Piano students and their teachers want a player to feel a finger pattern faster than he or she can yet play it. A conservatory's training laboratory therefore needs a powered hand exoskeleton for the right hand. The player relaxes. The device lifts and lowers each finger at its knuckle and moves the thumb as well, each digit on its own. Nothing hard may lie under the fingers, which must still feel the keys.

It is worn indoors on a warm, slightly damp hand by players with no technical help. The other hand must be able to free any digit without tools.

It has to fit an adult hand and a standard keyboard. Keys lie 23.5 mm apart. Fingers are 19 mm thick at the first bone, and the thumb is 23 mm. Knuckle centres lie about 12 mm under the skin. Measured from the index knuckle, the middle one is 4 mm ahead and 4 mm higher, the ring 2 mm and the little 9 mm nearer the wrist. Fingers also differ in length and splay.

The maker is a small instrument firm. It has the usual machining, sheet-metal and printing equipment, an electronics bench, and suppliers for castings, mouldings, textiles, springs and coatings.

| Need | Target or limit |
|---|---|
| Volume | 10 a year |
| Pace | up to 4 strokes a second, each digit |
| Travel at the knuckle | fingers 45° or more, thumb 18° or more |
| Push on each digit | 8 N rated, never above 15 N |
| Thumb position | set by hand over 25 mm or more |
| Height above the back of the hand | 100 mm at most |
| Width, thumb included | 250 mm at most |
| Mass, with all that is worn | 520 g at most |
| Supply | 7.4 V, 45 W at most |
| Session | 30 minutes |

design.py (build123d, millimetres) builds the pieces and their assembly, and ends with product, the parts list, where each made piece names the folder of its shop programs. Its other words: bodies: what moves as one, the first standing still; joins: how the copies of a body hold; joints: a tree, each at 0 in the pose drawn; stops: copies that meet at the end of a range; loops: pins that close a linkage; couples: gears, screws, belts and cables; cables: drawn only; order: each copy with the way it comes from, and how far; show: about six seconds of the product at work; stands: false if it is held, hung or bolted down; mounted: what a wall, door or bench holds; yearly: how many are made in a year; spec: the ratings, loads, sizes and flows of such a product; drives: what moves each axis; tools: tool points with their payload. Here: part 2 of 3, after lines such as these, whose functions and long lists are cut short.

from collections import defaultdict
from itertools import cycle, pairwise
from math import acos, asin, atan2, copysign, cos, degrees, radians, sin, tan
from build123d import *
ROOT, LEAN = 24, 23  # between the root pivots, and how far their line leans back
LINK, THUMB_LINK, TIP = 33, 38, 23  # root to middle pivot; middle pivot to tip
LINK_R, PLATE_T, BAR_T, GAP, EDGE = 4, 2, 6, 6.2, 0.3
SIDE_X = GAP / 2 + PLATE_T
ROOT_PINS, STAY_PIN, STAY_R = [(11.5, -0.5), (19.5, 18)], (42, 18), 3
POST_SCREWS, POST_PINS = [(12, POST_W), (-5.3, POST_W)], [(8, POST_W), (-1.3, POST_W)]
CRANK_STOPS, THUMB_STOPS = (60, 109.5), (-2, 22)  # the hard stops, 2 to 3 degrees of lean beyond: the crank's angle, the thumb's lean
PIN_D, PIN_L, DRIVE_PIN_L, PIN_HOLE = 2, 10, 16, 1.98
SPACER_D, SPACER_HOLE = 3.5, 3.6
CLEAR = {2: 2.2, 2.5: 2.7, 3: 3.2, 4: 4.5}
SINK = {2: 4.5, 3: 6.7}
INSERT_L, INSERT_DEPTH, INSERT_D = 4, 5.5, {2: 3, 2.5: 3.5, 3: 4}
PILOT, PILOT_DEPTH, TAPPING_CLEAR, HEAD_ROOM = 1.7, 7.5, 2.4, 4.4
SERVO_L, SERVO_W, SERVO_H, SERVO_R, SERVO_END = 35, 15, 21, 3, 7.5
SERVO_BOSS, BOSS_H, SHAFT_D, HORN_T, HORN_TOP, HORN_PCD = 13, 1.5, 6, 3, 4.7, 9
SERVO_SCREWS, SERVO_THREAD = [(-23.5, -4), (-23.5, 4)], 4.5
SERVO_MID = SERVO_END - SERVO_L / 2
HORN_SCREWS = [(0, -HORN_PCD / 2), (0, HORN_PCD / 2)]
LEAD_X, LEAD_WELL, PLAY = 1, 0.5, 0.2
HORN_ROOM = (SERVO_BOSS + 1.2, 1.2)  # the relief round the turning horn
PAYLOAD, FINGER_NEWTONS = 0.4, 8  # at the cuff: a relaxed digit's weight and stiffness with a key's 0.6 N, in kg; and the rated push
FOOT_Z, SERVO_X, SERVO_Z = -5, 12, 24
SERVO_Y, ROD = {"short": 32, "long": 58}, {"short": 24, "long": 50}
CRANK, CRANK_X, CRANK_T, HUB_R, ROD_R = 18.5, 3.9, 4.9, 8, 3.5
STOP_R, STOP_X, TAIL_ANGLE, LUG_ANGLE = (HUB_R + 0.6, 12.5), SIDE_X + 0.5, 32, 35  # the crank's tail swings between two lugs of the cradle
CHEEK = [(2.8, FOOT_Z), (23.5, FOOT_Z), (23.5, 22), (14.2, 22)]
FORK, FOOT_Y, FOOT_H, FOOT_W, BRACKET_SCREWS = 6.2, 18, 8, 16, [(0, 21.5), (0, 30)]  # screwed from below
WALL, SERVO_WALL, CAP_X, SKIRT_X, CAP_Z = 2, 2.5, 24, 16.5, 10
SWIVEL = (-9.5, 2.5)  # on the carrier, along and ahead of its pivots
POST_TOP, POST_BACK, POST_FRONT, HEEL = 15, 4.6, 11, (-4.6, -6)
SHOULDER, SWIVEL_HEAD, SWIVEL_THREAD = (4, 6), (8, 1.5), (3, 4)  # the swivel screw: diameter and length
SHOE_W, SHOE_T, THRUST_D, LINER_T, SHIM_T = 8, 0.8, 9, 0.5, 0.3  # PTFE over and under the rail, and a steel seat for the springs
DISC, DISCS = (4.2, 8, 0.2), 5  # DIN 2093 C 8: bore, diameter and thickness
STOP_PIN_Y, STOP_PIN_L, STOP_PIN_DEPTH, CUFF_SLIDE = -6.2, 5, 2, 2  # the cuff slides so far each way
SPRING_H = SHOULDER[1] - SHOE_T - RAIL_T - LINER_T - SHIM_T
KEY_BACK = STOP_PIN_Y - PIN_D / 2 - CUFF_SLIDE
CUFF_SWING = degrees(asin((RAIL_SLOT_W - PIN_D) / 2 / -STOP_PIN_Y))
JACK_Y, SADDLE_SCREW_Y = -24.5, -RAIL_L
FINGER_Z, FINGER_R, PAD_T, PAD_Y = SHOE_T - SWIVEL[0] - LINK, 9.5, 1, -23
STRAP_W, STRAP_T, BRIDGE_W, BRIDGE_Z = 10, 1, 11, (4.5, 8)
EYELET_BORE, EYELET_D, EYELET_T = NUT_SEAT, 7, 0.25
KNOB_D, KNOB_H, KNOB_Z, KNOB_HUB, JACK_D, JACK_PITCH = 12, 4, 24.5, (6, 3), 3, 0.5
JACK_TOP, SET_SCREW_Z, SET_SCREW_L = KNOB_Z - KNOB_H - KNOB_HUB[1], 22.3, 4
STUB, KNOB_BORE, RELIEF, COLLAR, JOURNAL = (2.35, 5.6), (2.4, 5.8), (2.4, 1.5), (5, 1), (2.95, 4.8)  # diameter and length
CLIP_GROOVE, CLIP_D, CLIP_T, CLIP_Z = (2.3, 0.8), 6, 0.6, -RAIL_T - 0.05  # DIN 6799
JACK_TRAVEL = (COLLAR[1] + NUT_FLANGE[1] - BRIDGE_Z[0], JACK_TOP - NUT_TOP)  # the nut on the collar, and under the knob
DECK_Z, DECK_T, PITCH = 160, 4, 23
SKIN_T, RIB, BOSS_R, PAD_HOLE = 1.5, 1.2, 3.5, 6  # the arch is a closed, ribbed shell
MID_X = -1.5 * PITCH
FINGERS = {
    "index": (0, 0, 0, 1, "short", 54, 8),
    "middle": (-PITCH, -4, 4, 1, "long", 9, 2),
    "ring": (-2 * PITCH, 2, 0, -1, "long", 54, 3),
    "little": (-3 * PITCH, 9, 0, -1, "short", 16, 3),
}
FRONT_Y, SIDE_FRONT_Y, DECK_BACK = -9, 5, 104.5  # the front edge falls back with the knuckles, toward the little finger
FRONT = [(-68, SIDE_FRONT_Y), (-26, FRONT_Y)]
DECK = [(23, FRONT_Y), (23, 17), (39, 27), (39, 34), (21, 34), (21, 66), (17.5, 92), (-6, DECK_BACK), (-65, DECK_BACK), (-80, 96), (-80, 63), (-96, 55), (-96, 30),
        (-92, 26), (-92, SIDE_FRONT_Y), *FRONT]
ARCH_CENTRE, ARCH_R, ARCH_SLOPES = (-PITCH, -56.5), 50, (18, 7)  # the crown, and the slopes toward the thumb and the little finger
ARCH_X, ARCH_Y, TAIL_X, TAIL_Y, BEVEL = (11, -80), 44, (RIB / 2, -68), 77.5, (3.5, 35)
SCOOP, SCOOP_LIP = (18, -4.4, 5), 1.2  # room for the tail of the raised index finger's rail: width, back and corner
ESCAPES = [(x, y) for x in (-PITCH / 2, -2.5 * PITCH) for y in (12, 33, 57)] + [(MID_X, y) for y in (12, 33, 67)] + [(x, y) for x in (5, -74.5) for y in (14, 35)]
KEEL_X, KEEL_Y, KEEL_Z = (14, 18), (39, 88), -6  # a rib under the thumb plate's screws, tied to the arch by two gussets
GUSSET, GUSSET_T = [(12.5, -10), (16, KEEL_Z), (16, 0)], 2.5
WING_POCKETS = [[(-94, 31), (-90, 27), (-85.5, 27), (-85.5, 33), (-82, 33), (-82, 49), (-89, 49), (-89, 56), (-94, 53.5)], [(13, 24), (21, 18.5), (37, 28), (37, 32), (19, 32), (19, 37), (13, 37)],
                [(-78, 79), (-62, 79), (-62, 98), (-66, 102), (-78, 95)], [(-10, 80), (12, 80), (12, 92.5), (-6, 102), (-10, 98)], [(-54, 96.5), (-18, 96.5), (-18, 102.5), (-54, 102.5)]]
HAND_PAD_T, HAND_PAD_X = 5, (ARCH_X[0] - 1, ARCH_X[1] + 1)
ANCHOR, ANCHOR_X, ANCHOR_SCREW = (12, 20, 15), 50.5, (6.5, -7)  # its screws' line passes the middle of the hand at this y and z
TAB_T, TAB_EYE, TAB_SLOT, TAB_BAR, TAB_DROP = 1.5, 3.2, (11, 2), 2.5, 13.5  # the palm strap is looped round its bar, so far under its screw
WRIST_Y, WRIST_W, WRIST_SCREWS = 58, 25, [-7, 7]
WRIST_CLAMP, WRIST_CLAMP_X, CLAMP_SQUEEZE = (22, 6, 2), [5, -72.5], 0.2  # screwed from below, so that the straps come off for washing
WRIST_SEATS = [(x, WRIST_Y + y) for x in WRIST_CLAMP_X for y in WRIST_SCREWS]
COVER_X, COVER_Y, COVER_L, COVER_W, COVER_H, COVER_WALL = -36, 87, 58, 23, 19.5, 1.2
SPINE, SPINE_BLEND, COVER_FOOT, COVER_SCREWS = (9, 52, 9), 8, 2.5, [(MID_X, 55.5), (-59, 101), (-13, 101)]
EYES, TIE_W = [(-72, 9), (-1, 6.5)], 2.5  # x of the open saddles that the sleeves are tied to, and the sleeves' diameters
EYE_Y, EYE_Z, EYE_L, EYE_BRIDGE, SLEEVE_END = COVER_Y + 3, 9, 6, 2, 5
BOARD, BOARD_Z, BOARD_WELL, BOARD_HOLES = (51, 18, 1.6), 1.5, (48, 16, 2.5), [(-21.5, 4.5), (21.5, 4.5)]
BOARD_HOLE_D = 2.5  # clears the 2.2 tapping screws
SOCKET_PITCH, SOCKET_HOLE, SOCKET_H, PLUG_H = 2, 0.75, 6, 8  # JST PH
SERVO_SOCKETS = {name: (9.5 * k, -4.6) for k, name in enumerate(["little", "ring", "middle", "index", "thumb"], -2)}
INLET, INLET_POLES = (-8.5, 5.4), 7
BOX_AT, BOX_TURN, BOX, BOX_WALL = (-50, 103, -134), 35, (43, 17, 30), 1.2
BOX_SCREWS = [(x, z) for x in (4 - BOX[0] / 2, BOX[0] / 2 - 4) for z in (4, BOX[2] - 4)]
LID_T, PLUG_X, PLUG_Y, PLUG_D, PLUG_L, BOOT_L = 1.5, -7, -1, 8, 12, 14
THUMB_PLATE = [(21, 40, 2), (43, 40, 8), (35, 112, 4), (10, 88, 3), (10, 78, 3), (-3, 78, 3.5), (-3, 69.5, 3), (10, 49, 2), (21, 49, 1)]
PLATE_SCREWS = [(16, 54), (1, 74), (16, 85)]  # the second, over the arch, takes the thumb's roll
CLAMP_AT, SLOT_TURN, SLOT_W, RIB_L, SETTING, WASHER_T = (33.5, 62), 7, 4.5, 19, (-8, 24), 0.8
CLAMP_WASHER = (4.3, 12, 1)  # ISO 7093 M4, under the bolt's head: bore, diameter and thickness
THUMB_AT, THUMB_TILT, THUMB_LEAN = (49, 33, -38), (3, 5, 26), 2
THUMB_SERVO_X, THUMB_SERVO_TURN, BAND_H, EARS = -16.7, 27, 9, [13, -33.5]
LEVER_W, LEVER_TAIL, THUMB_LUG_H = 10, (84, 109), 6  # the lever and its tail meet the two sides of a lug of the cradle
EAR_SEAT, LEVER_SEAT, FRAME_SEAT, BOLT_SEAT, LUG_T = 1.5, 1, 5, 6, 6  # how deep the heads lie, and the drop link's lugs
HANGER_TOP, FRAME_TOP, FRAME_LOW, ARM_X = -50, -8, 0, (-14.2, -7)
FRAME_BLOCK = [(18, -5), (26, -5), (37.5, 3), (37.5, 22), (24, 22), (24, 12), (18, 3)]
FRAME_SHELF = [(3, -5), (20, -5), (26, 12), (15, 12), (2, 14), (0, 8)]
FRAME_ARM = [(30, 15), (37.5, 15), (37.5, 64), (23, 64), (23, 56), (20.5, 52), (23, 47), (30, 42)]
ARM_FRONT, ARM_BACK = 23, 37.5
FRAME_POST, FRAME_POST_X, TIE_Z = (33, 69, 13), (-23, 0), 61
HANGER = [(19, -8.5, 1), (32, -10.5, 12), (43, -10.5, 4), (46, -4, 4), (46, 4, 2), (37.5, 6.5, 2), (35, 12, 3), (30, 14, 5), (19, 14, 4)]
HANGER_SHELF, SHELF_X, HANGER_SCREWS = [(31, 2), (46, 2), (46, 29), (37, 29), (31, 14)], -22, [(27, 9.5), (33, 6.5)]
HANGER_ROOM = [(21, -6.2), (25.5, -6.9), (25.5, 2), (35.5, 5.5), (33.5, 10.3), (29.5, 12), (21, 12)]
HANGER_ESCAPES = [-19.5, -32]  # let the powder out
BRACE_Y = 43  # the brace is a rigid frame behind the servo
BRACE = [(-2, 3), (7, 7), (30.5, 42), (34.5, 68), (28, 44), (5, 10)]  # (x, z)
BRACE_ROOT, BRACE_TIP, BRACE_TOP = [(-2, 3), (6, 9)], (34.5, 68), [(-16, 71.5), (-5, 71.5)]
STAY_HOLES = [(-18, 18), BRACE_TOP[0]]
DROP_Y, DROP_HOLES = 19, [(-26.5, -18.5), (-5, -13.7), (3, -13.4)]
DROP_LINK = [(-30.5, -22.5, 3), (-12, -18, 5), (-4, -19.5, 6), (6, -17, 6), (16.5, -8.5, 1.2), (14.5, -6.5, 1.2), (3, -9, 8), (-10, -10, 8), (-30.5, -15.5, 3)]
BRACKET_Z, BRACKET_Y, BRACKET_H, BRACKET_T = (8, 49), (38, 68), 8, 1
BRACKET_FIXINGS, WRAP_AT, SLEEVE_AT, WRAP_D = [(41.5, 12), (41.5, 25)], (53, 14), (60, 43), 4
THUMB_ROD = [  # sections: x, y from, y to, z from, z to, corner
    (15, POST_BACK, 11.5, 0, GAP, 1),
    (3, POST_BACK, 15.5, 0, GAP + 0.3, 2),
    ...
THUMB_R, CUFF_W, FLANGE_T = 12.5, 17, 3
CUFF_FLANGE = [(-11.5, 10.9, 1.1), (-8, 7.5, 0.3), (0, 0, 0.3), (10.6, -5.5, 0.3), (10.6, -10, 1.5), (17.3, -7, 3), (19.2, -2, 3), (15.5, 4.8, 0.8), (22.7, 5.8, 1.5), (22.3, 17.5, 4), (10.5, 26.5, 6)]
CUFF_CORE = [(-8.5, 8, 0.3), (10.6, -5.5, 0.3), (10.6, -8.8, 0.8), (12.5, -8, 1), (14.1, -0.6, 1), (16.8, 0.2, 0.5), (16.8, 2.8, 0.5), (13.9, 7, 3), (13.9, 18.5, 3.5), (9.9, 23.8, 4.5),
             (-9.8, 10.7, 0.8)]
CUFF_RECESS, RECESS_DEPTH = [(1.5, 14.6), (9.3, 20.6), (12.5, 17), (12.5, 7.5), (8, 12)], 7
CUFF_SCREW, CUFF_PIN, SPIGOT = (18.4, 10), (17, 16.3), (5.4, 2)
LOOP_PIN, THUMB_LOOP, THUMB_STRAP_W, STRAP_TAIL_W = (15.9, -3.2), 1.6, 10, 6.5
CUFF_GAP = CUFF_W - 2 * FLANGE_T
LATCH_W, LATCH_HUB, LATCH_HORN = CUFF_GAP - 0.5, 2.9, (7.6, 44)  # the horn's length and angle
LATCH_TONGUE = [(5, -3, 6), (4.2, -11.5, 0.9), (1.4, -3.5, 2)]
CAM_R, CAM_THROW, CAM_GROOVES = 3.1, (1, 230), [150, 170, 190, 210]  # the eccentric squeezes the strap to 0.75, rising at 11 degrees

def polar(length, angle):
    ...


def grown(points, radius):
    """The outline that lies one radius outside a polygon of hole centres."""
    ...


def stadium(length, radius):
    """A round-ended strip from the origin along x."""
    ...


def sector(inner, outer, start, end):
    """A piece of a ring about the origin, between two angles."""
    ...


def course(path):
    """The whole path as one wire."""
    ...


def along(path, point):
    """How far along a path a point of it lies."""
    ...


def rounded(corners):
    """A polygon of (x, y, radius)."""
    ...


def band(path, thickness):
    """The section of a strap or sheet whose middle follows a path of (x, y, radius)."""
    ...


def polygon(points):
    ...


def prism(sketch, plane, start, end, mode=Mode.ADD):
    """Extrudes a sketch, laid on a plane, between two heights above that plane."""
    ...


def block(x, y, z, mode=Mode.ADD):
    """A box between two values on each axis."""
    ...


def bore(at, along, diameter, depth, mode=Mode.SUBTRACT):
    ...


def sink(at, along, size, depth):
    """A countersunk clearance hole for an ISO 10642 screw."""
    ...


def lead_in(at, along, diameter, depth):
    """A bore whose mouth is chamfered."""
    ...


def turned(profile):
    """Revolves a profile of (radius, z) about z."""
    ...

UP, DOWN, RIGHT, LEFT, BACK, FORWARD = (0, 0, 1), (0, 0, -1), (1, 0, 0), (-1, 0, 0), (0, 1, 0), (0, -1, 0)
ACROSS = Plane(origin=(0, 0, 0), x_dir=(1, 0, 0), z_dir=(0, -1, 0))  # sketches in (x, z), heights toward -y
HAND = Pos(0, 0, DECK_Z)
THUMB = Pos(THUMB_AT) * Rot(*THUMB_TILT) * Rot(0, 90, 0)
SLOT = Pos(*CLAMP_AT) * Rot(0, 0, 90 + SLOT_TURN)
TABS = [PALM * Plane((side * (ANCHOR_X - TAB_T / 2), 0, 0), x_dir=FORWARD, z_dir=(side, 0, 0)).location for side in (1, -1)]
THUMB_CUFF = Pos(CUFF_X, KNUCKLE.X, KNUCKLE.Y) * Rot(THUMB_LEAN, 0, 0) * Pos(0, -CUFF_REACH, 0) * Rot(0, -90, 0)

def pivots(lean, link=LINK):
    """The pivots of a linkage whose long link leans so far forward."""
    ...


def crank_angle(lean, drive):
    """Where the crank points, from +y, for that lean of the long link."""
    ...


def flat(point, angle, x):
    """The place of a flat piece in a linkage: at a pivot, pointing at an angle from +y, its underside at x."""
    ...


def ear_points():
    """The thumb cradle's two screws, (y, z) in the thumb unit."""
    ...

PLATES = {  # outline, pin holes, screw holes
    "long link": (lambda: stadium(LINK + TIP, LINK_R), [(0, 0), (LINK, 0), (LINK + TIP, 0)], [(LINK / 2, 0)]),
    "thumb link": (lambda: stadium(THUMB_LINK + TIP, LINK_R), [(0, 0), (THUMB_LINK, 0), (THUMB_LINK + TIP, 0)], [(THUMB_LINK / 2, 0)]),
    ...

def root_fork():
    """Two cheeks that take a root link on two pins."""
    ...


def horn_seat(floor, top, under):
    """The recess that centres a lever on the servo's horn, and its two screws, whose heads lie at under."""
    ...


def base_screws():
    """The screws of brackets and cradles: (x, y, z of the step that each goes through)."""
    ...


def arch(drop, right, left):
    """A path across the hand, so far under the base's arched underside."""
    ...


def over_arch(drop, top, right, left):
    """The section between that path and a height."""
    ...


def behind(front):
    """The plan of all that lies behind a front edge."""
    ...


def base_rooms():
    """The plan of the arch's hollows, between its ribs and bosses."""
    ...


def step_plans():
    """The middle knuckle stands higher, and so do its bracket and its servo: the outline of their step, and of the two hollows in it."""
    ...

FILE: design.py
def make_hand_base():
    """Its underside follows the back of the hand, and with its pad puts each remote centre 11 to 14 mm under the skin."""
    (width, length, height), step = ANCHOR, FINGERS["middle"][2]
    rooms, (step_outline, step_rooms) = base_rooms(), step_plans()
    with BuildPart() as base:
        prism(over_arch(0, 0, *ARCH_X), ACROSS, -FRONT_Y, -ARCH_Y)
        prism(behind(FRONT), Plane.XY, -2 * height, 0, Mode.INTERSECT)
        prism(rounded([(*p, 2) for p in DECK]), Plane.XY, -DECK_T, 0)
        prism(over_arch(0, 0, *TAIL_X), ACROSS, -ARCH_Y, -TAIL_Y)
        extrude(ACROSS.offset(-FRONT_Y) * over_arch(-BEVEL[0], 1, *ARCH_X), amount=height, dir=(0, sin(radians(BEVEL[1])), cos(radians(BEVEL[1]))), mode=Mode.SUBTRACT)
        with BuildPart(mode=Mode.SUBTRACT):
            with BuildSketch():
                with Locations((0, SCOOP[1])):
                    RectangleRounded(SCOOP[0], SCOOP[0], SCOOP[2], align=(Align.CENTER, Align.MAX))
            extrude(amount=-height)
            prism(over_arch(-SCOOP_LIP, 1, *ARCH_X), ACROSS, 1 - FRONT_Y, 0, Mode.INTERSECT)
        prism(step_outline, Plane.XY, 0, step)
        block(KEEL_X, KEEL_Y, (KEEL_Z, 0))
        for x, y in ((ARCH_X[0], KEEL_Y[0]), (TAIL_X[0], TAIL_Y - GUSSET_T)):
            prism(polygon([(x, 0), (x, GUSSET[0][1]), *GUSSET]), ACROSS, -y, -y - GUSSET_T)
        for x, y in PLATE_SCREWS:
            bore((x, y, 0), DOWN, 5.5, -KEEL_Z, Mode.ADD)
        for pocket in WING_POCKETS:
            prism(rounded([(*p, 1) for p in pocket]), Plane.XY, -DECK_T, -DECK_T / 2, Mode.SUBTRACT)
        with BuildPart(mode=Mode.SUBTRACT):
            prism(rooms, Plane.XY, -height, -SKIN_T)
            prism(rooms & step_rooms, Plane.XY, -SKIN_T, step - SKIN_T)
            prism(over_arch(-SKIN_T, step, *ARCH_X), ACROSS, -FRONT_Y, -TAIL_Y, Mode.INTERSECT)
        for x, y in ESCAPES:
            bore((x, y, -2 * SKIN_T), DOWN, PAD_HOLE, height)
        for side, front, tab in zip((1, -1), (FRONT_Y, SIDE_FRONT_Y), map(Plane, TABS)):  # anchors of the palm strap
            x = MID_X + side * (ARCH_X[0] - MID_X + width / 2)
            with BuildSketch():
                with Locations((x, front + length / 2)):
                    RectangleRounded(width, length, 2)
                with Locations((x - side * width / 4, front + length / 2)):
                    Rectangle(width / 2, length)
            extrude(amount=-height)
            prism(tab_blank(2 * PLAY), tab, 0, TAB_T + 2 * PLAY, Mode.SUBTRACT)
            bore(tab.origin, tab.z_dir, 5 + 2 * PLAY, width)
            bore(tab.origin + Vector(side * (TAB_T + 2), -3.5, 0), tab.z_dir, 3.5, width)
            bore(tab.origin, -tab.z_dir, INSERT_D[2.5], INSERT_DEPTH)
            bore((x - side * 4, front, -9.5), BACK, 2, 2)
            block((x + side * 2.5, x + side * 3.5), (front, front + 0.7), (-11, -4), Mode.SUBTRACT)
        for x, y, level in base_screws():
            sink((x, y, level - DECK_T), UP, 2, DECK_T)
            bore((x, y, level - DECK_T), DOWN, SINK[2], height + step)
        for x, y in WRIST_SEATS:
            bore((x, y, 0), DOWN, INSERT_D[2], DECK_T)
        for x, y in PLATE_SCREWS:
            bore((x, y, 0), DOWN, INSERT_D[2.5], -KEEL_Z)
        for x, y in COVER_SCREWS:
            bore((x, y, 0), DOWN, INSERT_D[2], INSERT_DEPTH)
        with Locations((COVER_X, COVER_Y)):  # room for the sockets' legs
            Box(*BOARD_WELL, align=(Align.CENTER, Align.CENTER, Align.MAX), mode=Mode.SUBTRACT)
        for x, y in BOARD_HOLES:
            bore((COVER_X + x, COVER_Y + y, -BOARD_WELL[2]), UP, 5.5, BOARD_Z + BOARD_WELL[2], Mode.ADD)
            bore((COVER_X + x, COVER_Y + y, BOARD_Z), DOWN, PILOT, BOARD_Z + DECK_T)
        for x, sleeve in EYES:  # a sleeve is laid in from above, and its tie passes through a tunnel under it
            half, centre = (sleeve + EYE_BRIDGE) / 2 + 1, EYE_Z - EYE_BRIDGE / 2
            block((x - EYE_L / 2, x + EYE_L / 2), (EYE_Y - half + 0.5, EYE_Y + half - 0.5), (0, centre - 1))
            bore((x - EYE_L / 2, EYE_Y, EYE_Z), RIGHT, sleeve, EYE_L)
            with BuildSketch(Plane.YZ.offset(x)):
                with Locations((EYE_Y, centre)):
                    Circle(half + 2 * PLAY)
                    Circle(half - 1, mode=Mode.SUBTRACT)
            extrude(amount=TIE_W / 2 + PLAY, both=True, mode=Mode.SUBTRACT)
    return base.part


HAND_PAD_PATH = arch(HAND_PAD_T / 2, *HAND_PAD_X)
HAND_PAD_KEYS = [(x, y) for x, y, _ in base_screws() if HAND_PAD_X[1] < x < HAND_PAD_X[0]]  # holes that let a key through to the base's screws


def hand_pad_outline():
    """The pad as it is cut: x along the arch, y toward the wrist."""
    def unrolled(x):
        return along(HAND_PAD_PATH, course(HAND_PAD_PATH).intersect(Plane.YZ.offset(x)).center())

    right, left, end = unrolled(TAIL_X[0] - 1), unrolled(TAIL_X[1] + 1), course(HAND_PAD_PATH).length
    front = [(0, FRONT_Y), *((unrolled(x), y) for x, y in reversed(FRONT)), (end, SIDE_FRONT_Y)]
    return [*front, (end, ARCH_Y), (left, ARCH_Y), (left, TAIL_Y), (right, TAIL_Y), (right, ARCH_Y), (0, ARCH_Y)], [(unrolled(x), y) for x, y in HAND_PAD_KEYS]


def make_hand_pad():
    """Covers the whole arch, back to the rear of the wrist strap."""
    wire = course(HAND_PAD_PATH)
    with BuildPart() as pad:
        prism(band(HAND_PAD_PATH, HAND_PAD_T), ACROSS, -FRONT_Y, -ARCH_Y)
        prism(behind(FRONT), Plane.XY, -ARCH_R, 0, Mode.INTERSECT)
        prism(band(arch(HAND_PAD_T / 2, TAIL_X[0] - 1, TAIL_X[1] + 1), HAND_PAD_T), ACROSS, -ARCH_Y, -TAIL_Y)
        for length, y in hand_pad_outline()[1]:
            at, run = wire @ (length / wire.length), wire % (length / wire.length)
            normal = Vector(run.Y, 0, -run.X)
            bore(Vector(at.X, y, at.Y) - normal * HAND_PAD_T, normal, PAD_HOLE, 2 * HAND_PAD_T)
    return pad.part


def tunnel(width, height, radius):
    return rounded([(-width / 2, -1, 0.1), (width / 2, -1, 0.1), (width / 2, height, radius), (-width / 2, height, radius)])


def make_wiring_cover():
    """A tunnel across the wrist, open at both ends, that blends into a spine which runs forward between the rear drives."""
    across, front, (width, start, height) = Plane.YZ.shift_origin((0, COVER_Y, 0)), COVER_Y - COVER_W / 2, SPINE
    with BuildPart() as cover:
        prism(tunnel(COVER_W, COVER_H, 8), across, COVER_X - COVER_L / 2, COVER_X + COVER_L / 2)
        with BuildPart():
            side = [(start, -1, 0.1), (COVER_Y, -1, 0.1), (COVER_Y, COVER_H - 1, 0.1), (COVER_Y - 8, COVER_H - 1, 10), (start + 10, height, 10), (start, height, 4)]
            prism(rounded(side), Plane.YZ, MID_X - COVER_L / 2, MID_X + COVER_L / 2)
            half = [(width / 2, start - 1, 0.1), (width / 2, front, SPINE_BLEND), (width / 2 + SPINE_BLEND + 1, front + 0.5, 0.3), (width / 2 + SPINE_BLEND + 1, COVER_Y, 0.1)]
            prism(rounded([*((MID_X + x, y, r) for x, y, r in half), *((MID_X - x, y, r) for x, y, r in reversed(half))]), Plane.XY, -1, COVER_H, Mode.INTERSECT)
        block((COVER_X - COVER_L / 2, COVER_X + COVER_L / 2), (COVER_Y, DECK_BACK), (0, COVER_FOOT))
        prism(tunnel(COVER_W - 2 * COVER_WALL, COVER_H - COVER_WALL, 8 - COVER_WALL), across, COVER_X - COVER_L, COVER_X + COVER_L, Mode.SUBTRACT)
        block((MID_X - width / 2 + COVER_WALL, MID_X + width / 2 - COVER_WALL), (start + 8, COVER_Y), (0, height - COVER_WALL), Mode.SUBTRACT)
        block((COVER_X - COVER_L, COVER_X + COVER_L), (0, 2 * COVER_Y), (-2, 0), Mode.SUBTRACT)
        for x, y in COVER_SCREWS:
            bore((x, y, 0), UP, CLEAR[2] + PLAY, COVER_FOOT)
            bore((x, y, COVER_FOOT), UP, HEAD_ROOM, COVER_H)
    return cover.part


def poles(count):
    return [SOCKET_PITCH * (k - (count - 1) / 2) for k in range(count)]


def make_distribution_board():
    with BuildPart() as board:
        with BuildSketch():
            Rectangle(*BOARD[:2])
            with Locations(*BOARD_HOLES):
                Circle(BOARD_HOLE_D / 2, mode=Mode.SUBTRACT)
            for (x, y), count in [*((p, 3) for p in SERVO_SOCKETS.values()), (INLET, INLET_POLES)]:
                with Locations(*((x + dx, y) for dx in poles(count))):
                    Circle(SOCKET_HOLE / 2, mode=Mode.SUBTRACT)
        extrude(amount=BOARD[2])
    return board.part


def strap_clamp_outline():
    return stadium(WRIST_CLAMP[0] - WRIST_CLAMP[1], WRIST_CLAMP[1] / 2).moved(Pos(-(WRIST_CLAMP[0] - WRIST_CLAMP[1]) / 2, 0))


def make_strap_clamp():
    with BuildPart() as clamp:
        prism(strap_clamp_outline(), Plane.XY, 0, WRIST_CLAMP[2])
        for x in WRIST_SCREWS:
            sink((x, 0, 0), UP, 2, WRIST_CLAMP[2])
    return clamp.part


def tab_blank(more=0):
    """An eye at the origin, widening along x to the ends of its bar."""
    half, corner = TAB_SLOT[0] / 2 + TAB_BAR - 0.5, 2
    ends = [(x, side * (half - corner)) for x, side in ((TAB_DROP - 3, -1), (TAB_DROP + TAB_BAR / 2 - corner, -1), (TAB_DROP + TAB_BAR / 2 - corner, 1), (TAB_DROP - 3, 1))]
    return grown([(corner - TAB_EYE, -1), *ends, (corner - TAB_EYE, 1)], corner + more)


def tab_outline():
    with BuildSketch() as sketch:
        add(tab_blank())
        with Locations((TAB_DROP - (TAB_BAR + TAB_SLOT[1]) / 2, 0)):
            RectangleRounded(TAB_SLOT[1], TAB_SLOT[0], 0.5, mode=Mode.SUBTRACT)
    return sketch.sketch


def make_strap_tab():
    """Hangs in line with the strap's pull, and comes off with the strap by one screw."""
    with BuildPart() as tab:
        prism(tab_outline(), Plane.XY, 0, TAB_T)
        bore((0, 0, 0), UP, CLEAR[2.5], TAB_T)
    return tab.part


def box_outline(inset=0):
    width, _, height = BOX
    with BuildSketch() as sketch:
        with Locations((0, height / 2)):
            RectangleRounded(width - 2 * inset, height - 2 * inset, 3 - inset)
    return sketch.sketch


def make_cable_box():
    front, back = BOX[1] / 2, LID_T - BOX[1] / 2
    with BuildPart() as box:
        prism(box_outline(), ACROSS, back, front)
        fillet(box.faces().sort_by(Axis.Y)[0].edges(), 1.5)
        prism(box_outline(BOX_WALL), ACROSS, back, front - BOX_WALL, Mode.SUBTRACT)
        for x, z in BOX_SCREWS:
            bore((x, -back, z), FORWARD, 6, front - back - 1, Mode.ADD)
            bore((x, -back, z), FORWARD, PILOT, 6)
        bore((0, PLUG_Y, BOX[2]), DOWN, EYES[0][1] + PLAY, BOX_WALL)
        bore((PLUG_X, PLUG_Y, 0), UP, PLUG_D + PLAY, BOX_WALL)
    return box.part


def make_box_lid():
    with BuildPart() as lid:
        prism(box_outline(), ACROSS, -BOX[1] / 2, LID_T - BOX[1] / 2)
        fillet(lid.faces().sort_by(Axis.Y)[-1].edges(), 1)
        for x, z in BOX_SCREWS:
            bore((x, BOX[1] / 2, z), FORWARD, TAPPING_CLEAR, LID_T)
    return lid.part


# ---------------------------------------------------------------- thumb unit

def thumb_plate_outline():
    with BuildSketch() as sketch:
        add(rounded(THUMB_PLATE))
        with Locations(SLOT * Pos(sum(SETTING) / 2, 0)):
            SlotOverall(RIB_L + SETTING[1] - SETTING[0], SLOT_W, mode=Mode.SUBTRACT)
        with Locations(*PLATE_SCREWS):
            Circle(CLEAR[2.5] / 2, mode=Mode.SUBTRACT)
    return sketch.sketch


def make_thumb_plate():
    with BuildPart() as plate:
        prism(thumb_plate_outline(), Plane.XY, 0, PLATE_T)
    return plate.part


def make_thumb_hanger():
    """Hangs under the thumb plate, keyed in its slot by a rib, and carries the tilted thumb unit."""
    slot, front = Plane(THUMB.inverse() * SLOT), BRACE_Y - BAR_T / 2
    with BuildPart() as hanger:
        prism(rounded(HANGER), Plane.YZ, HANGER_TOP, FRAME_TOP)
        split(bisect_by=slot, keep=Keep.BOTTOM)
        fillet(hanger.faces().sort_by(Axis.X)[0].edges(), 0.9)
        prism(rounded([(*p, 1.5) for p in HANGER_SHELF]), Plane.YZ, SHELF_X, ARM_X[0] - 0.5)
        prism(grown([*BRACE_ROOT, (-13, 9), (-13, 2)], 3.5), ACROSS, -front, -front - BAR_T)
        x, z = DROP_HOLES[0]
        prism(grown([(x, z), (x - 1, -4), (x + 2, -4)], 3), ACROSS, -DROP_Y, -DROP_Y - LUG_T)
        with BuildPart(mode=Mode.SUBTRACT):
            prism(rounded([(*p, 1) for p in HANGER_ROOM]), Plane.YZ, HANGER_TOP, FRAME_TOP - 9)
            split(bisect_by=slot.offset(-SKIN_T), keep=Keep.BOTTOM)
        for x in HANGER_ESCAPES:
            bore((x, HANGER_ROOM[0][0] + 2.2, 0), DOWN, 4.2, 12)
        with BuildSketch(slot):
            SlotOverall(RIB_L, SLOT_W - 2 * PLAY)
        extrude(amount=PLATE_T - 0.5)
        bore(slot.from_local_coords((0, 0, PLATE_T)), -slot.z_dir, CLEAR[4], 10)
        with BuildSketch(slot.offset(-BOLT_SEAT)):  # well for the bolt's head
            RegularPolygon(3.65, 6, major_radius=False)
        extrude(amount=-40, mode=Mode.SUBTRACT)
        with BuildSketch(slot.offset(CLAMP_WASHER[2] - BOLT_SEAT)):  # the washer that spreads the head's load slides in from the hand's side
            add(stadium(CLAMP_WASHER[1], CLAMP_WASHER[1] / 2 + PLAY), rotation=90)
        extrude(amount=-CLAMP_WASHER[2] - 2 * PLAY, mode=Mode.SUBTRACT)
        for y, z in HANGER_SCREWS:
            bore((FRAME_TOP, y, z), LEFT, INSERT_D[3], PILOT_DEPTH)
        for y, z in BRACKET_FIXINGS:
            bore((SHELF_X, y, z), RIGHT, PILOT, PILOT_DEPTH)
        for x, z in BRACE_ROOT:
            lead_in((x, front + BAR_T, z), FORWARD, PIN_D, BAR_T)
        bore((STAY_HOLES[0][0], front + BAR_T, STAY_HOLES[0][1]), FORWARD, PILOT, LUG_T)
        bore((DROP_HOLES[0][0], DROP_Y, DROP_HOLES[0][1]), BACK, PILOT, LUG_T)
    return hanger.part


def make_thumb_frame():
    """The thumb's root fork, with an arm that carries the servo's cradle and ends in a post."""
    (y, z, diameter), front = FRAME_POST, BRACE_Y - BAR_T / 2
    near, far = ear_points()
    with BuildPart() as frame:
        root_fork()
        prism(rounded([(*p, 1) for p in FRAME_BLOCK]), Plane.YZ, FRAME_TOP, FRAME_LOW)
        block((-SIDE_X, SIDE_X), (FOOT_Y, CHEEK[1][0]), (FOOT_Z, FOOT_Z + FOOT_H))
        prism(rounded([(*p, 2) for p in FRAME_SHELF]), Plane.YZ, FRAME_TOP, -SIDE_X - 0.5)
        prism(rounded([(*p, 1) for p in FRAME_ARM]), Plane.YZ, *ARM_X)
        block((FRAME_POST_X[0], ARM_X[1]), (ARM_FRONT, ARM_BACK), (TIE_Z - 1.5, z - 5))
        with BuildPart() as post:
            prism(rounded([(y - diameter / 2, z - diameter / 2, 4), (front, z - diameter / 2, 1), (front, z + diameter / 2, 2), (y - diameter / 2, z + diameter / 2, 7)]), Plane.YZ, *FRAME_POST_X)
            fillet(post.edges().filter_by(Plane.YZ), 0.9)
        bore((FRAME_TOP, *near), LEFT, 6, FRAME_TOP - ARM_X[0], Mode.ADD)
        prism(grown([*DROP_HOLES[1:], (2.4, -3), (-5, -3)], 2.8), ACROSS, -DROP_Y, -DROP_Y - LUG_T)
        for y, z in ROOT_PINS:
            lead_in((SIDE_X, y, z), LEFT, PIN_D, SIDE_X - FRAME_TOP)
        for y, z in (near, far):
            bore((ARM_X[0], y, z), RIGHT, INSERT_D[2], INSERT_DEPTH)
        for y, z in HANGER_SCREWS:
            bore((FRAME_TOP, y, z), RIGHT, CLEAR[3], SIDE_X - FRAME_TOP)
            bore((FRAME_TOP + FRAME_SEAT, y, z), RIGHT, 6, SIDE_X - FRAME_TOP)
        for x, z in BRACE_TOP:
            bore((x, front, z), FORWARD, INSERT_D[2], PILOT_DEPTH)
        for x, z in DROP_HOLES[1:]:
            bore((x, DROP_Y, z), BACK, PILOT, LUG_T)
    return frame.part


def make_thumb_cradle():
    """In the servo's frame: a floor with a band round the case, and an ear at each end."""
    with BuildPart() as cradle:
        with BuildSketch(Plane.XY.offset(SERVO_WALL)):
            with Locations((SERVO_MID, 0)):
                RectangleRounded(SERVO_L + 2 * (PLAY + WALL), SERVO_W + 2 * (PLAY + WALL), SERVO_R + WALL)
            with Locations((sum(EARS) / 2, 0)):
                SlotCenterToCenter(EARS[0] - EARS[1], 6.5)
        extrude(amount=-SERVO_WALL - BAND_H)
        fillet(cradle.faces().sort_by(Axis.Z)[0].edges(), 0.6)
        with BuildSketch():
            with Locations((SERVO_MID, 0)):
                RectangleRounded(SERVO_L + 2 * PLAY, SERVO_W + 2 * PLAY, SERVO_R)
        extrude(amount=-BAND_H, mode=Mode.SUBTRACT)
        low, high = (180 + THUMB_SERVO_TURN + lean for lean in THUMB_STOPS)
        with BuildSketch(Plane.XY.offset(SERVO_WALL)):  # the lug that stops the lever
            add(sector(STOP_R[0], STOP_R[1] + 1.5, high - LEVER_TAIL[0], low))
            add(stadium(THUMB_LINK, LEVER_W / 2), rotation=low, mode=Mode.SUBTRACT)
        extrude(amount=THUMB_LUG_H)
        bore((0, 0, 0), UP, SERVO_BOSS + 2 * PLAY, SERVO_WALL)
        bore((0, 0, SERVO_WALL), DOWN, *HORN_ROOM)
        for x, y in SERVO_SCREWS:
            sink((x, y, SERVO_WALL), DOWN, 2, SERVO_WALL)
        for x in EARS:
            bore((x, 0, SERVO_WALL), DOWN, CLEAR[2] + 2 * PLAY, SERVO_WALL + BAND_H)  # wide, so that the servo is set on the pivot's axis
            bore((x, 0, -BAND_H), UP, HEAD_ROOM + PLAY, EAR_SEAT)
    return cradle.part


LEVER_X, LEVER_HOLE = SIDE_X + 0.5, PIN_D + 0.1
LEVER_T = -THUMB_SERVO_X - HORN_TOP - LEVER_X


def make_thumb_lever():
    """Screwed to the horn; the long pin at its hub centres it on the pivot, and the one at its tip turns the rocker."""
    with BuildPart() as lever:
        with BuildSketch():
            add(stadium(THUMB_LINK, LEVER_W / 2))
            Circle(HUB_R)
        extrude(amount=LEVER_T)
        fillet(lever.faces().sort_by(Axis.Z)[-1].edges().filter_by(lambda e: e.center().X > HUB_R), 1.2)
        prism(sector(HUB_R - 1, STOP_R[1], *LEVER_TAIL), Plane.XY, 0, LEVER_T)
        bore((0, 0, LEVER_T), UP, 2 * HUB_R, BOSS_H, Mode.ADD)
        horn_seat(LEVER_T, LEVER_T + BOSS_H, LEVER_SEAT)
        for x in (0, THUMB_LINK):
            lead_in((x, 0, 0), UP, LEVER_HOLE, LEVER_T)
    return lever.part


def thumb_carrier():
    return flat(pivots(THUMB_LEAN, THUMB_LINK)["heel"], 90 + THUMB_LEAN, -GAP / 2)


def make_thumb_rod():
    """In the carrier's frame. The cuff sits on a square spigot at its end."""
    seat = Plane(thumb_carrier().inverse() * THUMB_CUFF * Pos(CUFF_SCREW[0], CUFF_W / 2, CUFF_SCREW[1]) * ACROSS.location)
    with BuildPart() as rod:
        for x, y0, y1, z0, z1, corner in THUMB_ROD:
            with BuildSketch(Plane.YZ.offset(x)):
                with Locations((y0, z0)):
                    RectangleRounded(y1 - y0, z1 - z0, corner, align=Align.MIN)
        loft()
        block((POST_SCREWS[1][0] - 2.5, POST_SCREWS[0][0] + 2.5), (POST_BACK + 0.3, POST_FRONT), (0, GAP))
        for start, end in ((-10, 0), (GAP, GAP + 10)):  # seats of the carrier plates
            prism(grown([(0, 0), (TIP, 0), *POST_SCREWS], LINK_R + PLAY), Plane.XY, start, end, Mode.SUBTRACT)
        with Locations(seat):
            Box(2 * (max(CUFF_FLANGE)[0] - CUFF_SCREW[0] + 2 * PLAY), 30, 20, align=(Align.CENTER, Align.CENTER, Align.MIN), mode=Mode.SUBTRACT)
            Box(SPIGOT[0], SPIGOT[0], 2 * SPIGOT[1])
        bore(seat.from_local_coords((0, 0, SPIGOT[1])), -seat.z_dir, INSERT_D[2], INSERT_DEPTH)
        bore((0, 0, 0), UP, 2 * POST_BACK, GAP)  # clear of the inner bar's end
        for x, y in POST_SCREWS:
            lead_in((x, y, 0), UP, SPACER_HOLE, GAP)
        for x, y in POST_PINS:
            lead_in((x, y, 0), UP, PIN_D, GAP)
    return rod.part

def make_thumb_cuff():
    """A half shell with two flanges; the strap starts on a pin between them, and comes back under a second pin and the latch."""
    half, (x, z), socket = CUFF_W / 2, CUFF_SCREW, SPIGOT[0] / 2 + 0.1
    with BuildPart() as cuff:
        prism(rounded(CUFF_CORE), ACROSS, -half, half)
        for side in (1, -1):
            prism(rounded(CUFF_FLANGE), ACROSS, side * (half - FLANGE_T), side * half)
        bore((0, -half, 0), BACK, 2 * THUMB_R, CUFF_W)
        fillet([edge for end in (0, -1) for edge in cuff.faces().sort_by(Axis.Y)[end].edges()], 0.7)
        prism(rounded([(*p, 1) for p in CUFF_RECESS]), ACROSS, half - RECESS_DEPTH, half, Mode.SUBTRACT)
        bore((x, -half, z), BACK, CLEAR[2], CUFF_W)
        block((x - socket, x + socket), (half - SPIGOT[1], half), (z - socket, z + socket), Mode.SUBTRACT)
        for x, z in (CUFF_PIN, LOOP_PIN):
            lead_in((x, half, z), FORWARD, PIN_D, CUFF_W)
    return cuff.part


def make_thumb_latch():
    """A grooved eccentric that locks itself on the strap, whose pull draws it tighter. Lifting its tongue frees the thumb; its horn then meets the upper pin."""
    horn = polar(*LATCH_HORN)
    with BuildPart() as latch:
        with BuildSketch():
            Circle(LATCH_HUB)
            add(rounded([(0, 0, 0.3), *reversed(LATCH_TONGUE), (horn.X, horn.Y, 0.4)]))
            with Locations(polar(*CAM_THROW)):
                Circle(CAM_R)
                with Locations(*(polar(CAM_R, angle) for angle in CAM_GROOVES)):
                    Circle(0.3, mode=Mode.SUBTRACT)
        extrude(amount=LATCH_W / 2, both=True)
        lead_in((0, 0, LATCH_W / 2), DOWN, SPACER_HOLE, LATCH_W)
    return latch.part


def make_latch_sleeve():
    """The cuff's screw clamps it between the flanges, and the latch turns on it."""
    with BuildPart() as sleeve:
        bore((0, 0, 0), UP, SPACER_D, CUFF_GAP, Mode.ADD)
        bore((0, 0, 0), UP, CLEAR[2], CUFF_GAP)
    return sleeve.part


STAYS = {  # outline in (x, z), holes as (x, z, diameter)
    "brace plate": (lambda: grown(BRACE, LINK_R), [(*p, PIN_HOLE) for p in (*BRACE_ROOT, BRACE_TIP)]),
    "upper stay": (lambda: grown([*STAY_HOLES, (STAY_HOLES[0][0], STAY_HOLES[1][1])], 3), [(*p, TAPPING_CLEAR) for p in STAY_HOLES]),
    "drop link": (lambda: rounded(DROP_LINK), [(*p, TAPPING_CLEAR) for p in DROP_HOLES]),
}


def stay(kind):
    outline, holes = STAYS[kind]
    with BuildPart() as part:
        prism(outline(), Plane.XY, 0, PLATE_T)
        for x, y, diameter in holes:
            bore((x, y, 0), UP, diameter, PLATE_T)
    return part.part


def make_brace_plate():
    return stay("brace plate")


def make_upper_stay():
    return stay("upper stay")


def make_drop_link():
    return stay("drop link")


BRACKET_HOLES = [*((p, TAPPING_CLEAR) for p in BRACKET_FIXINGS), (WRAP_AT, WRAP_D + 0.5), (SLEEVE_AT, EYES[1][1] + 0.5)]
BRACKET_SLITS, SLIT_W = list(zip((WRAP_AT, SLEEVE_AT), BRACKET_Z)), 2  # each from a hole to an edge
BRACKET_PATH = [(SHELF_X - BRACKET_T / 2, BRACKET_Y[0]), (SHELF_X - BRACKET_T / 2, BRACKET_Y[1], 2.5), (SHELF_X + BRACKET_H, BRACKET_Y[1])]


def make_sleeve_bracket():
    """Takes the end of the thumb's sleeve, so that no pull reaches the lead. The lead slips in by the slits with its plug on, and split sleeves close round it."""
    with BuildPart() as bracket:
        prism(band(BRACKET_PATH, BRACKET_T), Plane.XY, *BRACKET_Z)
        for (y, z), diameter in BRACKET_HOLES:
            bore((SHELF_X, y, z), LEFT, diameter, BRACKET_T)
        for (y, z), edge in BRACKET_SLITS:
            block((SHELF_X - BRACKET_T, SHELF_X), (y - SLIT_W / 2, y + SLIT_W / 2), (z, edge), Mode.SUBTRACT)
    return bracket.part


# ---------------------------------------------------------------- bought parts

def make_servo_case():
    bottom = -SERVO_H
    with BuildPart() as case:
        with BuildSketch():
            with Locations((SERVO_MID, 0)):
                RectangleRounded(SERVO_L, SERVO_W, SERVO_R)
        extrude(amount=bottom)
        chamfer(case.faces().sort_by(Axis.Z)[0].edges(), 0.8)
        for z in (-6, -17):  # seams of its three sections
            with BuildSketch(Plane.XY.offset(z)):
                with Locations((SERVO_MID, 0)):
                    Rectangle(SERVO_L + 1, SERVO_W + 1)
                    RectangleRounded(SERVO_L - 0.4, SERVO_W - 0.4, SERVO_R - 0.2, mode=Mode.SUBTRACT)
            extrude(amount=0.3, mode=Mode.SUBTRACT)
        bore((0, 0, 0), UP, SERVO_BOSS, BOSS_H, Mode.ADD)
        bore((0, 0, BOSS_H), DOWN, SHAFT_D + 0.05, 6)
        for x, y in SERVO_SCREWS:
            bore((x, y, 0), DOWN, 2, SERVO_THREAD)  # M2
        with BuildSketch(Plane.XY.offset(bottom)):
            with Locations((SERVO_MID, 0)):
                with GridLocations(SERVO_L - 6, SERVO_W - 6, 2, 2):  # case screws
                    Circle(1.5)
                    Circle(1.2, mode=Mode.SUBTRACT)
                    Rectangle(1.6, 0.4)
                Rectangle(12, 7)
            with Locations((SERVO_MID - 8, 0)):  # cooling slots
                with GridLocations(1.8, 10.5, 5, 2):
                    Rectangle(0.8, 2)
            with Locations((LEAD_X, 0)):
                Rectangle(4.5, 4.5)
        extrude(amount=LEAD_WELL, mode=Mode.SUBTRACT)
    return case.part


def make_servo_horn():
    with BuildPart() as horn:
        bore((0, 0, HORN_TOP), DOWN, SERVO_BOSS, HORN_T, Mode.ADD)
        bore((0, 0, HORN_TOP), DOWN, SHAFT_D, HORN_TOP + 4, Mode.ADD)
        bore((0, 0, HORN_TOP), DOWN, 4.5, 0.5)
        for x, y in HORN_SCREWS:
            bore((x, y, HORN_TOP), DOWN, 2, HORN_T)  # M2
    return horn.part


def countersunk_screw(d, length):
    head = 1.12 * d
    with BuildPart() as screw:
        turned([(0, 0), (head, 0), (d / 2, d / 2 - head), (d / 2, 0.1 * d - length), (0.4 * d, -length), (0, -length)])
        with BuildSketch():
            RegularPolygon(d / 3, 6, major_radius=False)
        extrude(amount=-0.4 * d, mode=Mode.SUBTRACT)
    return screw.part


def pan_screw(d, length, head_d, head_h, point=0.12):
    with BuildPart() as screw:
        turned([(0, head_h), (0.3 * head_d, head_h), (head_d / 2, head_h / 2), (head_d / 2, 0), (d / 2, 0), (d / 2, point * d - length), (max(0.5 - point, 0.1) * d, -length), (0, -length)])
        with BuildSketch(Plane.XY.offset(head_h)):
            Rectangle(d, d / 4)
            Rectangle(d / 4, d)
        extrude(amount=-0.6 * head_h, mode=Mode.SUBTRACT)
    return screw.part


def make_cap_screw():
    with BuildPart() as screw:
        turned([(0, 3), (2.5, 3), (2.75, 2.7), (2.75, 0), (1.5, 0), (1.5, -10), (0, -10)])
        with BuildSketch(Plane.XY.offset(3)):
            RegularPolygon(1.25, 6, major_radius=False)
        extrude(amount=-1.6, mode=Mode.SUBTRACT)
    return screw.part


def make_swivel_screw():
    """A low-head shoulder screw; its shoulder stands on z = 0."""
    with BuildPart() as screw:
        bore((0, 0, 0), DOWN, *SWIVEL_THREAD, Mode.ADD)
        bore((0, 0, 0), UP, *SHOULDER, Mode.ADD)
        bore((0, 0, SHOULDER[1]), UP, *SWIVEL_HEAD, Mode.ADD)
        with BuildSketch(Plane.XY.offset(SHOULDER[1] + SWIVEL_HEAD[1])):
            RegularPolygon(1, 6, major_radius=False)
        extrude(amount=-2, mode=Mode.SUBTRACT)
    return screw.part


def make_swivel_spring():
    (inner, outer, thickness), rise = DISC, SPRING_H / DISCS
    folds = [(diameter / 2, k * rise) for k, diameter in zip(range(DISCS + 1), cycle((inner, outer)))]
    with BuildPart() as stack:
        for (r0, z0), (r1, z1) in pairwise(folds):
            turned([(r0, max(z0 - 0.02, 0)), (r1, z1 - thickness), (r1, min(z1 + 0.02, SPRING_H)), (r0, z0 + thickness)])
    return stack.part


def make_set_screw():
    with BuildPart() as screw:
        turned([(0, 0), (1, 0), (1, 0.5 - SET_SCREW_L), (0.5, -SET_SCREW_L), (0, -SET_SCREW_L)])
        with BuildSketch():
            RegularPolygon(0.45, 6, major_radius=False)
        extrude(amount=-1.5, mode=Mode.SUBTRACT)
    return screw.part


def make_strap_ring():
    """An eyelet, as it is set in the strap's middle. It is pushed on the nut's end, and pulls off with the strap."""
    inner, barrel, rim, top = EYELET_BORE / 2, EYELET_BORE / 2 + EYELET_T, EYELET_D / 2, STRAP_T + 2 * EYELET_T
    with BuildPart() as eyelet:
        turned([(inner, 0), (rim, 0), (rim, EYELET_T), (barrel, EYELET_T), (barrel, top - EYELET_T), (rim, top - EYELET_T), (rim, top), (inner, top)])
    return eyelet.part


def hexagon(flats, height, d, shank=0):
    """A nut, or with a shank a bolt."""
    with BuildPart() as part:
        with BuildSketch():
            RegularPolygon(flats / 2, 6, major_radius=False)
        extrude(amount=height)
        if shank:
            bore((0, 0, 0), DOWN, d, shank, Mode.ADD)
        else:
            bore((0, 0, 0), UP, d, height)
    return part.part


def ring(inner, outer, low, high):
    with BuildPart() as part:
        turned([(inner / 2, low), (outer / 2, low), (outer / 2, high), (inner / 2, high)])
    return part.part


def insert(size):
    return ring(size, INSERT_D[size], -INSERT_L, 0)


def dowel(length, diameter=PIN_D):
    r, tip = diameter / 2, diameter / 10
    with BuildPart() as pin:
        turned([(0, 0), (r - tip, 0), (r, tip), (r, length - tip), (r - tip, length), (0, length)])
    return pin.part


def spring_pin(length):
    """As it sits in its hole, closed from 2.3."""
    r = PIN_D / 2 + 0.02
    with BuildPart() as pin:
        turned([(r - 0.22, 0), (r - 0.15, 0), (r, 0.4), (r, length - 0.4), (r - 0.15, length), (r - 0.22, length)])
        block((0, r), (-0.1, 0.1), (0, length), Mode.SUBTRACT)
    return pin.part


def clip(groove_d, outer):
    """A DIN 6799 retaining washer."""
    with BuildPart() as part:
        bore((0, 0, 0), UP, outer, CLIP_T, Mode.ADD)
        bore((0, 0, 0), UP, groove_d, CLIP_T)
        block((0, outer / 2), (0.15 - groove_d / 2, groove_d / 2 - 0.15), (0, CLIP_T), Mode.SUBTRACT)
    return part.part


def make_wing_nut():
    with BuildPart() as nut:
        turned([(0, 0), (4, 0), (3.2, 5.2), (0, 5.2)])
        for side in (1, -1):
            prism(rounded([(side * 3, 1, 0.3), (side * 10.6, 8, 2), (side * 7.5, 11.2, 2), (side * 3, 5, 0.3)]), ACROSS, -0.8, 0.8)
        bore((0, 0, 0), UP, 4, 5.2)
    return nut.part


def socket(count):
    """JST PH top-entry socket, keyed by a slot in its wall."""
    half = SOCKET_PITCH * count / 2 + 0.95
    with BuildPart() as part:
        block((-half, half), (-2.8, 1.7), (0, SOCKET_H))
        block((-half + 0.5, half - 0.5), (-2.3, 1.2), (1.5, SOCKET_H), Mode.SUBTRACT)
        block((-1, 1), (1, 1.7), (1.5, SOCKET_H), Mode.SUBTRACT)
        for x in poles(count):
            bore((x, 0, 0), DOWN, 0.6, 3.4, Mode.ADD)
    return part.part


def plug(count):
    half = SOCKET_PITCH * count / 2 + 0.47
    with BuildPart() as part:
        block((-half, half), (-2.3, 1.2), (1.5, PLUG_H))
        block((-0.9, 0.9), (1, 1.7), (1.5, PLUG_H))
        block((-half - 0.5, half + 0.5), (-2.3, 1.2), (PLUG_H - 1, PLUG_H))
    return part.part


def make_box_socket():
    with BuildPart() as part:
        turned([(0, 7), (PLUG_D / 2, 7), (PLUG_D / 2, 0), (5, 0), (5, -1.5), (3, -1.5), (3, 2), (0, 2)])
    return part.part


def make_desk_plug():
    with BuildPart() as part:
        turned([(0, 2), (2.7, 2), (3.01, 1.7), (3.01, -1.5), (3.8, -1.5), (3.8, -7), (3.2, -7.5), (3.2, -PLUG_L), (0, -PLUG_L)])
    return part.part


def make_plug_boot():
    with BuildPart() as boot:
        turned([(0, 0), (3.2, 0), (2.5, -BOOT_L), (0, -BOOT_L)])
    return boot.part


def make_cable_tie():
    """Drawn round the thumb frame's arm and the lead."""
    low, high, front, back = FRAME_POST_X[0] - 3.5, ARM_X[1], ARM_FRONT, ARM_BACK
    with BuildPart() as tie:
        prism(rounded([(low - 1, front - 1, 3), (high + 1, front - 1, 1), (high + 1, back + 1, 1), (low - 1, back + 1, 3)]), Plane.XY, -TIE_W / 2, TIE_W / 2)
        block((low - 1, low + 3), (back - 1, back + 4), (-2, 2))
        prism(rounded([(low, front, 2), (high, front, 0.02), (high, back, 0.02), (low, back, 2)]), Plane.XY, -2, 2, Mode.SUBTRACT)
    return tie.part


def sleeve_tie(diameter):
    """Drawn tight round a sleeve: behind the wall that it passes, or together with the bridge of its saddle."""
    with BuildPart() as tie:
        bore((0, 0, 0), UP, diameter + 2, TIE_W, Mode.ADD)
        block((diameter / 2, diameter / 2 + 4), (-2.3, 2.3), (0, TIE_W + 1))
        bore((0, 0, 0), UP, diameter, TIE_W + 1)
    return tie.part


# ---------------------------------------------------------------- where each copy stands, and how it gets there

places, bodies = defaultdict(list), defaultdict(list)
joins, joints, loops, couples, stops, drives, tools, loads, cables, groups, order = ([] for _ in range(11))
FLIP = Rot(180, 0, 0)


def put(piece, place, body="frame"):
    """Lists a copy at a place on the hand, and gives its name."""
    places[piece].append(HAND * place)
    name = f"{piece}-{len(places[piece])}"
    bodies[body].append(name)
    return name


def point(frame, at=(0, 0, 0)):
    return [round(v, 4) for v in (HAND * frame * Pos(at)).position]


def way(frame, direction):
    return [round(v, 6) for v in (frame * Pos(direction)).position - frame.position]


def facing(frame, at, direction):
    """The place of a screw, pin or insert whose z points that way."""
    return frame * Plane(at, z_dir=direction).location


def step(copies, frame=None, direction=None, travel=20):
    copies = [copies] if isinstance(copies, str) else list(copies)
    return {"put": copies} if frame is None else {"put": copies, "from": way(frame, direction), "travel": travel}


def group(name, steps):
    groups.append({"group": name, "steps": steps})
    return "@" + name


def fasten(piece, frame, seats, direction, body="frame", into=None, travel=20):
    """Screws, pins or inserts that come from one direction; those that are pressed name what they go into."""
    copies = [put(piece, facing(frame, at, direction), body) for at in seats]
    joins.extend([copy, into, "press"] for copy in copies if into)
    return step(copies, frame, direction, travel)


def hinge(name, on, moves, frame, at, **more):
    joints.append({"name": name, "type": "hinge", "on": on, "moves": moves, "at": point(frame, (0, at.X, at.Y)), "axis": way(frame, RIGHT), **more})


def pin_loop(between, frame, at):
    loops.append({"between": between, "at": point(frame, (0, at.X, at.Y)), "axis": way(frame, RIGHT)})


def fit_linkage(name, frame, lean, drive, ground):
    """One double parallelogram. Gives its group, its root link and the post or rod of its carrier."""
    thumb = drive is None
    p, link, rocker, carrier = pivots(lean, THUMB_LINK if thumb else LINK), f"{name} link", f"{name} rocker", f"{name} carrier"
    stack = {  # body: the plates on the right and on the left, their kind, and the pivot that they stand on
        link: (("Thumb link",) * 2, "thumb link", "root") if thumb else (("Long link",) * 2, "long link", "root"),
        rocker: (("Thumb rocker",) * 2, "thumb rocker", "top") if thumb else (("Bell crank right", "Bell crank left"), "bell crank", "top"),
        carrier: (("Carrier right", "Carrier left"), "carrier", "heel"),
    }
    bars = [(f"{(drive or 'short').capitalize()} root link", ground, "root", 0), ("Inner bar", f"{name} inner bar", "heel", 90 - LEAN), ("Outer bar", f"{name} outer bar", "toe", 90 - LEAN)]
    if not thumb:
        reach = Vector(SERVO_Y[drive], SERVO_Z) + polar(CRANK, crank_angle(lean, drive)) - p["eye"]
        bars.append((f"{drive.capitalize()} rod", f"{name} rod", "eye", degrees(atan2(reach.Y, reach.X))))
    solid = [put(piece, frame * flat(p[pivot], angle, -BAR_T / 2), body) for piece, body, pivot, angle in bars]
    post = put("Thumb rod" if thumb else "Cuff post", frame * flat(p["heel"], 90 + lean, -GAP / 2), carrier)
    halves, covers, screws = [], [], []
    for body, ((right, left), kind, pivot) in stack.items():
        middle, (_, pins, fixings) = frame * flat(p[pivot], 90 + lean, 0), PLATES[kind]
        lower, upper = put(left, middle * Pos(0, 0, -GAP / 2) * FLIP, body), put(right, middle * Pos(0, 0, GAP / 2), body)
        long = thumb and body == rocker
        pressed = fasten("Long pin" if long else "Pivot pin", middle, [(x, y, PIN_L / 2 - (DRIVE_PIN_L if long else PIN_L)) for x, y in pins], UP, body, lower)
        joins.extend([pin, upper, "press"] for pin in pressed["put"])
        steps = [step(lower), pressed]
        if body != carrier or thumb:
            steps.append(fasten("Spacer", middle, [(x, y, -GAP / 2) for x, y in fixings], UP, body))
        if body == carrier:
            steps.append(step(post, middle, UP))
        steps.append(fasten("Plate screw", middle, [(x, y, -SIDE_X) for x, y in fixings], DOWN, body))
        halves.append(group(body, steps))
        covers.append(step(upper, frame, RIGHT))
        screws.append(fasten("Plate screw", middle, [(x, y, SIDE_X) for x, y in fixings], UP, body))
    steps = [step(solid[0]), *(step(half, frame, LEFT) for half in halves[:2]), *(step(one, frame, RIGHT) for one in solid[1:]), step(halves[2], frame, LEFT), *covers, *screws]
    hinge(f"{name} middle pivot", link, f"{name} inner bar", frame, p["middle"])
    hinge(f"{name} tip pivot", link, f"{name} outer bar", frame, p["tip"])
    hinge(f"{name} heel pivot", f"{name} inner bar", carrier, frame, p["heel"])
    pin_loop([f"{name} inner bar", rocker], frame, p["elbow"])
    pin_loop([f"{name} outer bar", carrier], frame, p["toe"])
    return group(f"{name} linkage", steps), solid[0], post


def fit_servo(place, turn, ground, body):
    """A servo in its cradle. Gives the steps, and the case and horn."""
    case, horn = put("Servo case", place, ground), put("Servo horn", place * Rot(0, 0, turn), body)
    return [step([case, horn], place, DOWN, 30), fasten("Servo screw", place, [(x, y, SERVO_WALL) for x, y in SERVO_SCREWS], UP, ground)], [case, horn]


def fit_cuff(name, frame, lean, splay, post):
    """Rail, saddle and strap of a finger. Gives the steps that put them on the post."""
    carrier, body, turning, rising, heel = f"{name} carrier", f"{name} cuff", f"{name} thumbscrew", f"{name} buckle", pivots(lean)["heel"]
    under = frame * Pos(0, heel.X, heel.Y) * Rot(lean, 0, 0) * Pos(0, -SWIVEL[1], SWIVEL[0])
    cuff = under * Pos(0, 0, -SHOE_T) * Rot(0, 0, splay)
    jack = cuff * Pos(0, JACK_Y, 0)
    rail, saddle, pad = put("Cuff rail", cuff, body), put("Saddle", cuff, body), put("Finger pad", cuff * Pos(0, PAD_Y, FINGER_Z) * ACROSS.location, body)
    screw, knob, keeper = put("Thumbscrew", jack, turning), put("Knob", jack, turning), put("Clip", jack * Pos(0, 0, CLIP_Z - CLIP_T), turning)
    buckle, nut = put("Buckle", jack, rising), put("Strap nut", jack, rising)
    loop, eyelet = put("Finger strap", jack * ACROSS.location, rising), put("Strap ring", jack * Pos(0, 0, BRIDGE_Z[1]), rising)
    joins.extend([[pad, saddle, "glue"], [nut, buckle, "press"], [eyelet, loop, "crimp"], [eyelet, nut, "press"], [keeper, screw, "snap"]])
    stop_pin = fasten("Stop pin", under, [(0, STOP_PIN_Y, STOP_PIN_DEPTH)], DOWN, carrier, post)
    shoe, swivel = put("Swivel shoe", under * Pos(0, 0, -SHOE_T), carrier), fasten("Swivel screw", under, [(0, 0, 0)], DOWN, carrier)
    stack = [("Swivel spring", 0), ("Swivel shim", SPRING_H), ("Swivel washer", SPRING_H + SHIM_T)]
    sprung = group(f"{name} swivel", [step(swivel["put"]), *(step(put(piece, under * Pos(0, 0, z - SHOULDER[1]), carrier), under, UP) for piece, z in stack)])
    # The finger strapped in it sets the cuff's slide and splay, against 6 N and 1 N of friction; where it spreads far, its neighbours give way
    fanned = {f"{other} cuff.turn": copysign(int(CUFF_SWING), x - FINGERS[name][0]) - turn for other, (x, *_, turn) in FINGERS.items() if other != name}
    slide, swing = [-CUFF_SLIDE, round(STOP_PIN_Y * cos(radians(splay)) - PIN_D / 2 - KEY_BACK, 2)], [round(side * CUFF_SWING - splay, 2) for side in (-1, 1)]
    joints.append({"name": body, "type": "turn-slide", "on": carrier, "moves": body, "at": point(cuff), "axis": way(cuff, BACK), "about": way(cuff, UP),
                   "range": {"slide": slide, "turn": swing}, "after": fanned, "holds_by": [rail, shoe]})
    stops.extend({"joint": f"{body}.slide", "at": end, "between": pair} for end, pair in zip(slide, ([rail, *swivel["put"]], [saddle, *stop_pin["put"]])))
    stops.extend({"joint": f"{body}.turn", "at": end, "between": [rail, *stop_pin["put"]]} for end in swing)
    upright, lead = {"on": body, "at": point(jack), "axis": way(jack, UP)}, -JACK_PITCH / 360
    joints.append({"name": turning, "type": "hinge", "moves": turning, **upright, "range": sorted(round(end / lead) for end in JACK_TRAVEL), "holds_by": [screw, nut]})
    joints.append({"name": rising, "type": "slide", "moves": rising, **upright, "range": [round(end, 2) for end in JACK_TRAVEL]})
    couples.append({"follows": rising, "drive": turning, "ratio": lead, "between": [nut, screw]})
    stops.extend({"joint": rising, "at": round(end, 2), "between": [nut, other]} for end, other in zip(JACK_TRAVEL, (screw, knob)))
    tensioner = group(f"{name} tensioner", [
        step(buckle), step(nut, cuff, DOWN), {"put": [loop], "in_place": "threaded"}, step(eyelet, cuff, UP), step(screw, cuff, DOWN, 20), step(knob, cuff, UP),
        fasten("Set screw", jack, [(0, STUB[0] / 2 + SET_SCREW_L, SET_SCREW_Z)], BACK, turning)])
    padded = group(f"{name} saddle", [step(saddle), step(pad, cuff, DOWN)])
    whole = group(body, [
        step(tensioner), {"put": [rail], "path": [way(cuff, (0, 0, -6)), way(cuff, (0, 40, 0))]}, step(keeper, cuff, LEFT, 4.5),
        {"put": [padded], "path": [way(cuff, (0, 0, -5)), way(cuff, (0, -30, 0))]}, fasten("Long tapping screw", cuff, [(0, SADDLE_SCREW_Y, 0)], UP, body)])
    tools.append({"on": saddle, "at": point(jack, (0, 0, FINGER_Z)), "payload_kg": PAYLOAD})
    loads.append({"on": saddle, "newtons": FINGER_NEWTONS, "at": tools[-1]["at"], "way": way(cuff, UP)})
    return [stop_pin, step(shoe, cuff, DOWN), step(whole, cuff, DOWN), step(sprung, cuff, DOWN)]
